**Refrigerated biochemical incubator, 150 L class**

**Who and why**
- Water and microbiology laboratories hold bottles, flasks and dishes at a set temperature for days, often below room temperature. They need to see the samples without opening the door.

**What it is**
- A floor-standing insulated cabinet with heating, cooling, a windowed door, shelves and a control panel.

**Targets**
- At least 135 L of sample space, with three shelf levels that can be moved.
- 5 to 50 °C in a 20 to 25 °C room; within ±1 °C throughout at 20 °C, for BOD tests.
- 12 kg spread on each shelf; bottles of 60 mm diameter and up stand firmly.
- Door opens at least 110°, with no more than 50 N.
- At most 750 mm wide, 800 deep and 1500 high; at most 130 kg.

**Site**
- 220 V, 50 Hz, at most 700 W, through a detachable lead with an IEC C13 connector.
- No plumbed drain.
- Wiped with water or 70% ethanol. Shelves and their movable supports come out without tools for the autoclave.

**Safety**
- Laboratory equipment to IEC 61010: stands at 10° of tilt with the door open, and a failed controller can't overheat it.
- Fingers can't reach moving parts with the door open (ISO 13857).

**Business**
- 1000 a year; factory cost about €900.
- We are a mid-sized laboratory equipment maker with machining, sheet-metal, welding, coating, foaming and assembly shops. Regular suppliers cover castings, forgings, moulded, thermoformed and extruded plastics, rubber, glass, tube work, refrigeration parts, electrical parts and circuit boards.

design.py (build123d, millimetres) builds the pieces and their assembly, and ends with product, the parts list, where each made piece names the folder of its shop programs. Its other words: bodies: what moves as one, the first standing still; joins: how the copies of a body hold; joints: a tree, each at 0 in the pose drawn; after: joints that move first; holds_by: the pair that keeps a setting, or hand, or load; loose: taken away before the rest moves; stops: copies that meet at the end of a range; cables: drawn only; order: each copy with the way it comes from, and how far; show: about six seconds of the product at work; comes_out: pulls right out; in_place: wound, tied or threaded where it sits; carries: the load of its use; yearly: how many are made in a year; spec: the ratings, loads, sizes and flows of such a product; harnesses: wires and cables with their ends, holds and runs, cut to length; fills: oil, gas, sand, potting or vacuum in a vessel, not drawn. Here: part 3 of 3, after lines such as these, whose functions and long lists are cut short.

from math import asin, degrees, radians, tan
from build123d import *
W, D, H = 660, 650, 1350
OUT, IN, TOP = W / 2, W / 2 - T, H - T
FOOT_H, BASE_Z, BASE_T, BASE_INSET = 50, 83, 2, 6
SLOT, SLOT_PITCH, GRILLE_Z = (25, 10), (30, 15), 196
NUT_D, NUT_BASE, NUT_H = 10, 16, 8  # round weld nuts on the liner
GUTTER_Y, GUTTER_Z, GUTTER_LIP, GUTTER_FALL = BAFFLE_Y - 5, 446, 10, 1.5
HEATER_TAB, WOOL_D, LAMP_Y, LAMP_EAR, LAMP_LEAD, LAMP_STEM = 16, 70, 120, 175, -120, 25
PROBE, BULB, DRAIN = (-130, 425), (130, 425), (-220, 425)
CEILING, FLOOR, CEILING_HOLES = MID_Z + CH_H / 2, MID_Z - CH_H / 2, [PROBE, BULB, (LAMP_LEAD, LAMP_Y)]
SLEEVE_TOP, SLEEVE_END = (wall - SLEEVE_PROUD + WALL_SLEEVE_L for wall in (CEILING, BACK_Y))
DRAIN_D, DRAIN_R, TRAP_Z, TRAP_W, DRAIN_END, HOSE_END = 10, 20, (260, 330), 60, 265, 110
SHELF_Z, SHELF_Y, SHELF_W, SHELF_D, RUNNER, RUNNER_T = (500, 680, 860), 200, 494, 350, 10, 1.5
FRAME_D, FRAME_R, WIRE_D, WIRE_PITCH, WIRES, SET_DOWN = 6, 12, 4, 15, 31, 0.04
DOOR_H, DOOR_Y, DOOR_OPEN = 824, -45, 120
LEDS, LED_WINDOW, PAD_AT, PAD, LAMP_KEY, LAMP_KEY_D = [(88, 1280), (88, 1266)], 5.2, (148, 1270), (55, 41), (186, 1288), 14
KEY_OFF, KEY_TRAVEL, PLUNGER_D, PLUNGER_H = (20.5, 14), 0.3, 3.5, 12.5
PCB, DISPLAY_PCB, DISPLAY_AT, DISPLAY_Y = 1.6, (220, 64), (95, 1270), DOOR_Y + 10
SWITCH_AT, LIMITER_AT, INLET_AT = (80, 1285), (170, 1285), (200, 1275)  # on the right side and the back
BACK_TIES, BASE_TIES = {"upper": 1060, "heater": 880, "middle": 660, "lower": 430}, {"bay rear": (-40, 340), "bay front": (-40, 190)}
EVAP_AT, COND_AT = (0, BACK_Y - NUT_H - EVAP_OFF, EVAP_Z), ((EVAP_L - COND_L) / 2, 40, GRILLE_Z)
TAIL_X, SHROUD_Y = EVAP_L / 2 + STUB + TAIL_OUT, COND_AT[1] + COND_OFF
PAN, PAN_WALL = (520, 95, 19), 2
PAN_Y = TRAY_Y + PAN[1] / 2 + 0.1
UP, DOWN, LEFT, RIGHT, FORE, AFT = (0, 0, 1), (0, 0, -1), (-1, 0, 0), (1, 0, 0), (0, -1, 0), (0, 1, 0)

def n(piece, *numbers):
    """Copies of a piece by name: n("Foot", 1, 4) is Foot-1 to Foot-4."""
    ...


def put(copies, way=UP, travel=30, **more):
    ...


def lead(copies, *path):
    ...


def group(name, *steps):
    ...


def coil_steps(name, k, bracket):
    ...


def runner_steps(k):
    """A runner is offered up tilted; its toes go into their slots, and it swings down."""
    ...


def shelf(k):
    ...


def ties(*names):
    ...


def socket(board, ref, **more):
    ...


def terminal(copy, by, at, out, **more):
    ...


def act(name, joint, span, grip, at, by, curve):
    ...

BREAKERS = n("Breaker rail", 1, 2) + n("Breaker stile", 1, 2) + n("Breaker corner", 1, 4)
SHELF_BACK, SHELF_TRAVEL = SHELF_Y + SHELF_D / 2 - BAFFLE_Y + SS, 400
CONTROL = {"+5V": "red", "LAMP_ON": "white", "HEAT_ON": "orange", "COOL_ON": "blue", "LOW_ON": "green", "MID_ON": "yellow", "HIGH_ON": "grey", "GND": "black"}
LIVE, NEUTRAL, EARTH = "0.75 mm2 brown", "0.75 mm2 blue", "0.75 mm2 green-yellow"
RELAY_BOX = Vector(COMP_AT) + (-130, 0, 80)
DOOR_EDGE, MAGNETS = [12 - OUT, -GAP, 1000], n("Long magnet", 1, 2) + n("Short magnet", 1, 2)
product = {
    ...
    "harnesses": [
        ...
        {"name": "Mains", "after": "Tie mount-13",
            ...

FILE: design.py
         "wires": [["LINE", "socket.1", "switch.1", LIVE, 3.5], ["NEUTRAL", "socket.2", "switch.2", NEUTRAL, 3.5], ["PE", "socket.3", "earth 1.1", EARTH],
                   ["L", "switch.3", "in.2", LIVE, 3.5], ["N", "switch.4", "in.1", NEUTRAL, 3.5],
                   ["HEAT", "heat.2", "limiter.1", LIVE, 1.8], ["HEATER", "limiter.2", "left leg.1", LIVE + " silicone", 1.8], ["N", "heat.1", "right leg.1", NEUTRAL + " silicone", 1.8],
                   ["COOL", "cool.2", "compressor.1", LIVE, 1.3], ["N", "cool.1", "compressor.2", NEUTRAL, 1.3], ["PE", "earth 2.1", "compressor.3", EARTH],
                   ["PE", "earth 2.1", "liner.1", EARTH], ["PE", "liner.1", "motor.5", EARTH], ["PE", "earth 3.1", "sheath.1", EARTH + " silicone"],
                   *[[net, f"speed.{k}", f"motor.{k}", f"0.5 mm2 {colour}", 0.2] for k, (net, colour) in enumerate((("HIGH", "black"), ("MID", "white"), ("LOW", "red"), ("N", "blue")), 1)]]},
        {"name": "Condenser fan lead", "after": "Tie mount-13",
         "ends": {"fan": terminal("Condenser fan-1", "lead", (COND_AT[0] - 60, SHROUD_Y + 30, GRILLE_Z - 40), LEFT, row=UP, pitch=2.5),
                  "compressor": terminal("Compressor-1", "screw", tuple(RELAY_BOX + (12, -30, -20)), FORE, row=RIGHT, pitch=6)},
         "holds": ties(*BASE_TIES), "runs": [["compressor", 110, "bay rear", 155, "bay front", 115, "fan"]],
         "wires": [["COOL", "compressor.1", "fan.1", "0.5 mm2 brown", 0.1], ["N", "compressor.2", "fan.2", "0.5 mm2 blue", 0.1], ["PE", "compressor.3", "fan.3", EARTH]]},
        {"name": "Control", "after": "Tie mount-13", "ends": {"power": socket("Power", "J5"), "display": socket("Display", "J1")},
         "holds": ties("control"), "runs": [["power", 160, "control", 140, "display"]],
         "wires": [[net, f"power.{k}", f"display.{k}", f"AWG24 {colour}", 0.3] for k, (net, colour) in enumerate(CONTROL.items(), 1)]},
        {"name": "Probe lead", "after": "Tie mount-13", "ends": {"probe": terminal("Probe-1", "lead", (*PROBE, SLEEVE_TOP + 16), UP), "display": socket("Display", "J2")},
         "holds": ties("probe rear", "probe front"), "runs": [["probe", 175, "probe rear", 270, "probe front", 145, "display"]],
         "cables": [{"kind": "3x0.14 screened cable", "d": 4, "from": "probe", "to": "display",
                     "cores": [["RTD_A", "1", "1", "white", 0.001], ["RTD_B", "2", "2", "red", 0.001], ["RTD_C", "3", "3", "red", 0.001]]}]},
        {"name": "Lamp lead", "after": "Tie mount-13",
         "ends": {"lamp": terminal("Lamp-1", "lead", (LAMP_LEAD, LAMP_Y, CEILING - NUT_H + LAMP_STEM), UP, row=RIGHT, pitch=1.8), "power": socket("Power", "J6", fitted_in_place=True)},
         "runs": [["lamp", 250, [LAMP_LEAD, LAMP_Y, SLEEVE_TOP + 12], "power"]],
         "wires": [["+5V", "power.1", "lamp.1", "AWG24 red silicone", 0.4], ["LAMP", "power.2", "lamp.2", "AWG24 black silicone", 0.4]]},
    ],
    "order": [
        group("front rail", put(n("Foot rail", 1)), put(n("Weld nut", 1, 2))), group("rear rail", put(n("Foot rail", 2)), put(n("Weld nut", 3, 4))),
        group("lower front", put(n("Grille panel")), put(n("Hinge plate", 1), AFT)), group("upper front", put(n("Front frame")), put(n("Hinge plate", 2), AFT)),
        group("top", put(n("Deck")), put(n("Earth stud", 1, 3) + n("Power standoff", 1, 5), DOWN)),
        put(n("Plinth")), put(["@front rail"], DOWN, 40), put(["@rear rail"], DOWN, 40),
        put(["@lower front"]), put(n("Bay roof"), AFT, 560), put(["@upper front"]), put(n("Bulkhead")), put(["@top"], AFT, 660),
        put(n("Left side"), LEFT), put(n("Right side"), RIGHT), put(n("Foot", 1, 4), DOWN),
        group("chamber", put(n("Liner back")), put(n("Post", 1, 4) + n("Liner nut", 11, 16), FORE), put(n("Liner stud"), AFT), put(n("Liner"), FORE, 80), put(n("Gutter"), FORE, 480),
              *[lead(n("Liner nut", *span), way, (0, -380, 0)) for span, way in (((1, 4), (10, 0, 0)), ((5, 8), (-10, 0, 0)), ((9, 10), (0, 0, -10)))], put(n("Heater sleeve", 1, 2), AFT)),
        put(["@chamber"], FORE, 560), put(BREAKERS[:4], FORE), put(BREAKERS[4:], FORE),
        lead(n("Drain sleeve"), (0, 0, -90), (0, 260, 0)), lead(n("Drain tube"), (0, 0, -115), (0, 260, 0)),
        put(n("Wall sleeve", 1, 3), UP, 220), put(n("Wall sleeve", 4, 5) + n("Leg sleeve", 1, 2) + n("Shaft sleeve"), AFT, 200),
        {"put": n("Cabinet foam"), "in_place": "poured"},  # rods stand in the sleeves meanwhile, and tape shuts the gaps
        coil_steps("Evaporator", 0, "Coil bracket"), put(["@evaporator"], FORE, 610), put(n("Evaporator screw", 1, 4), FORE, 490),
        put(n("Heater"), FORE, 560), put(n("Heater screw", 1, 2), FORE, 490),
        coil_steps("Condenser", 1, "Condenser bracket"), group("fan wall", put(n("Shroud")), put(n("Fan nut", 1, 4), FORE)),
        group("cooling unit", put(n("Unit tray")), put(n("Mount stud", 1, 4), DOWN, 40), put(["@fan wall"]), put(["@condenser"], FORE, 220), put(n("Condenser screw", 1, 4), FORE, 100),
              put(n("Rubber mount", 1, 4), UP, 40), put(n("Compressor")), put(n("Mount washer", 1, 4), UP, 170), put(n("Mount nut", 1, 4), UP, 170),
              put(n("Discharge line"), AFT, 400), put(n("Drier"), AFT, 400), put(n("Capillary"), AFT, 300), put(n("Capillary sleeve"), FORE), put(n("Suction line"), AFT, 130),
              {"put": n("Drier tie") + n("Coil tie"), "in_place": "tied"}, put(n("Condenser fan"), UP, 200), put(n("Fan screw", 1, 4), AFT, 60), put(n("Tie mount", 5, 6))),
        put(n("Edge trim"), AFT, 130), put(["@cooling unit"], AFT, 660), lead(n("Tray screw", 1, 4), (0, 0, 40), (0, 500, 0)),
        {"put": n("Pipe insulation"), "in_place": "opened"}, put(n("Tail insulation"), RIGHT),
        lead(n("Drain hose"), (0, 0, -22), (0, 60, 0)),
        put(n("Fan motor") + n("Fan shaft"), AFT, 260), put(n("Motor screw", 1, 4), AFT, 150), put(n("Shaft seal"), FORE, 480),
        group("impeller", put(n("Impeller")), put(n("Hub"), FORE), put(n("Set screw"), RIGHT, 10)), put(["@impeller"], FORE, 470),
        put(n("Trunk grommet"), UP, 170), put(n("Probe"), UP, 300),
        lead(n("Lamp"), (0, 0, -30), (0, -150, 0)), lead(n("Lamp screw", 1, 2), (0, 0, -15), (0, -150, 0)),
        *[lead(n(name, k * count + 1, (k + 1) * count), (x, 0, 0), (0, -380, 0)) for name, count in (("Upright", 2), ("Upright screw", 4)) for k, x in enumerate((30, -30))],
        lead(n("Baffle"), (0, -100, 0), (0, 0, -40), (0, -380, 0)), put(n("Baffle screw", 1, 4), FORE, 420),
        *[step for k in range(1, 7) for step in runner_steps(k)],
        *[step for k in range(3) for step in (group(f"shelf {k + 1}", *map(put, shelf(k))), put([f"@shelf {k + 1}"], FORE, SHELF_TRAVEL))],
        group("glazing", put(n("Pane", 1)), put(n("Pane spacer"), AFT), put(n("Pane", 2), AFT), {"put": n("Edge seal"), "in_place": "poured"},
              put(n("Pane seal", 1), FORE), put(n("Pane seal", 2), AFT)),
        *[group(f"stile {k}", put(n("Gasket stile", k)), put(n("Long magnet", k), UP, 820)) for k in (1, 2)],
        group("gasket", put(n("Gasket rail", 1, 2)), put(n("Short magnet", 1, 2), RIGHT, 620), put(["@stile 1"], RIGHT), put(["@stile 2"], LEFT)),
        group("door", put(n("Door pan")), *[lead(n("Bush plate", k), (-15, 0, z), (0, 40, 0)) for k, z in ((1, 15), (2, -15))],
              put(n("Stop pin"), DOWN), put(n("Hinge bush", 1), DOWN), put(n("Hinge bush", 2)),
              put(["@glazing"], AFT, 40), put(n("Door panel"), AFT), {"put": n("Door foam"), "in_place": "poured"}, put(["@gasket"], AFT)),
        group("lower hinge", put(n("Lower hinge")), put(n("Hinge pin", 1))), group("upper hinge", put(n("Upper hinge")), put(n("Hinge pin", 2), DOWN)),
        group("hung door", put(["@door"]), put(n("Thrust washer", 1), DOWN), put(n("Thrust washer", 2)), put(n("Thrust washer", 3)), put(["@lower hinge"], DOWN), put(["@upper hinge"])),
        put(["@hung door"], FORE, 60), put(n("Hinge screw", 1, 4), FORE, 60),
        group("display", put(n("Display board")), put(n("Red display") + n("Green display") + n("Key switch", 1, 6) + n("Key plunger", 1, 6), FORE)),
        group("header", put(n("Header")), put(n("Display standoff", 1, 6), FORE), put(n("Fascia") + n("Display window"), FORE), put(["@display"], AFT, 60),
              put(n("Display screw", 1, 6), AFT, 60), put(n("Overlay"), FORE)),
        put(["@header"], FORE, 60), lead(n("Header screw", 1, 2), (0, 40, 0), (30, 0, 0), (0, 0, 100)), lead(n("Header screw", 3, 4), (0, 40, 0), (-30, 0, 0), (0, 0, 100)),
        group("power", put(n("Power board")), put(n("Solid-state relay"))), put(["@power"], UP, 160), put(n("Power screw", 1, 5), UP, 160), put(n("Mains switch") + n("Rocker"), RIGHT, 40),
        lead(n("Limiter") + n("Limiter spindle"), (-50, 0, 0), (0, 0, 100)), put(n("Limiter screw", 1, 2), RIGHT), put(n("Limiter dial"), RIGHT), put(n("Limiter bulb"), UP, 360),
        put(n("Mains inlet"), AFT, 40), put(n("Inlet screw", 1, 2), AFT), put(n("Tie mount", 1, 4), AFT, 150),
        put(n("Earth clip") + n("Earth nut", 4), AFT, 130), put(n("Tie mount", 7, 13), UP, 170),
        put(n("Lock washer", 1, 3), UP, 170), put(n("Earth nut", 1, 3), UP, 170), put(n("Lock washer", 4), AFT, 130), put(n("Earth nut", 5), AFT, 130),
        put(n("Lid")), put(n("Lid screw", 1, 6)), put(n("Back cover"), AFT), put(n("Cover screw", 1, 8), AFT), put(n("Drain pan"), AFT, PAN[1] + 10),
    ],
    "show": [{"light": True, "seconds": 0.5}, {"move": {"set key": KEY_TRAVEL}, "seconds": 0.3}, {"move": {"set key": 0}, "seconds": 0.2},
             {"move": {"door": DOOR_OPEN, "fan": 720}, "seconds": 1.5}, {"move": {"shelf 2": 160, "fan": 1200}, "seconds": 1},
             {"move": {"shelf 2": 0, "fan": 1680}, "seconds": 1}, {"move": {"door": 0, "fan": 2400}, "seconds": 1.5}],
    "fills": [{"in": "Pane spacer-1", "of": "sand", "litres": 0.08}],
    "carries": [{"on": [f"Shelf frame-{k + 1}", *shelf(k)[1]], "newtons": 150} for k in range(3)],
    "spec": {
        "volts": 220, "watts": 610, "range_c": [4, 60], "size": [None, None, H], "grams": 101500, "hot": {"Heater-1": 200},
        "loads": [{"in": copy, "bar": 25} for copy in ("Condenser hairpin-1", "Evaporator hairpin-1", "Discharge line-1")],
        "wetted": n("Liner") + n("Liner back") + n("Baffle") + n("Gutter") + n("Door panel") + n("Shelf frame"), "meets": ["water", "ethanol"],
        "flows": [{"of": "water", "bar": 0, "in": [*DRAIN, GUTTER_Z - 2], "out": [DRAIN[0], PAN_Y, HOSE_END + 2], "bore": 6}],
        "acts": [
            act("switch on", "mains", (0, 20), "Rocker-1", [OUT + 6, SWITCH_AT[0], SWITCH_AT[1] - 8], ["the switch's snap spring"], [[0, 2], [7, 4], [11, 0], [16, -1], [20, 0]]),
            act("knob", "limit", (0, 45), "Limiter dial-1", [OUT + 14, LIMITER_AT[0] - 13, LIMITER_AT[1]], ["friction in the thermostat"], [[0, 35], [3, 30], [45, 30]]),
            act("door", "door", (0, DOOR_OPEN), "Door panel-1", DOOR_EDGE, MAGNETS + [["Hinge bush-1", "Thrust washer-1"]], [[0, 30], [0.3, 15], [1, 4], [3, 0.6], [DOOR_OPEN, 0.6]]),
            act("drawer", "shelf 2", (0, 160), "Shelf frame-2", [WIRE_PITCH / 2, SHELF_Y - SHELF_D / 2, SHELF_Z[1] + RUNNER_T + FRAME_D / 2], [["Shelf frame-2", runner] for runner in n("Shelf runner", 3, 4)], [[0, 7], [2, 5.6], [160, 5.6]]),
            act("shut the door", "door", (DOOR_OPEN, 0), "Door panel-1", DOOR_EDGE, MAGNETS + [["Hinge bush-1", "Thrust washer-1"]], [[DOOR_OPEN, 0.6], [3, 0.6], [1, -3], [0, -20]]),
            act("key press", "set key", (0, KEY_TRAVEL), "Key plunger-1", [PAD_AT[0], DISPLAY_Y - PLUNGER_H, PAD_AT[1]], ["the tact switch's dome", "the overlay's film"], [[0, 0.5], [0.18, 2.5], [0.25, 1.6], [KEY_TRAVEL, 3]]),
            act("empty the drain pan", "pan", (0, PAN[1]), "Drain pan-1", [0, PAN_Y + PAN[1] / 2 - PAN_WALL, BASE_Z + PAN[2] - 3], [["Drain pan-1", "Plinth-1"]], [[0, 0.6], [2, 0.5], [PAN[1], 0.5]]),
        ],
    },
}
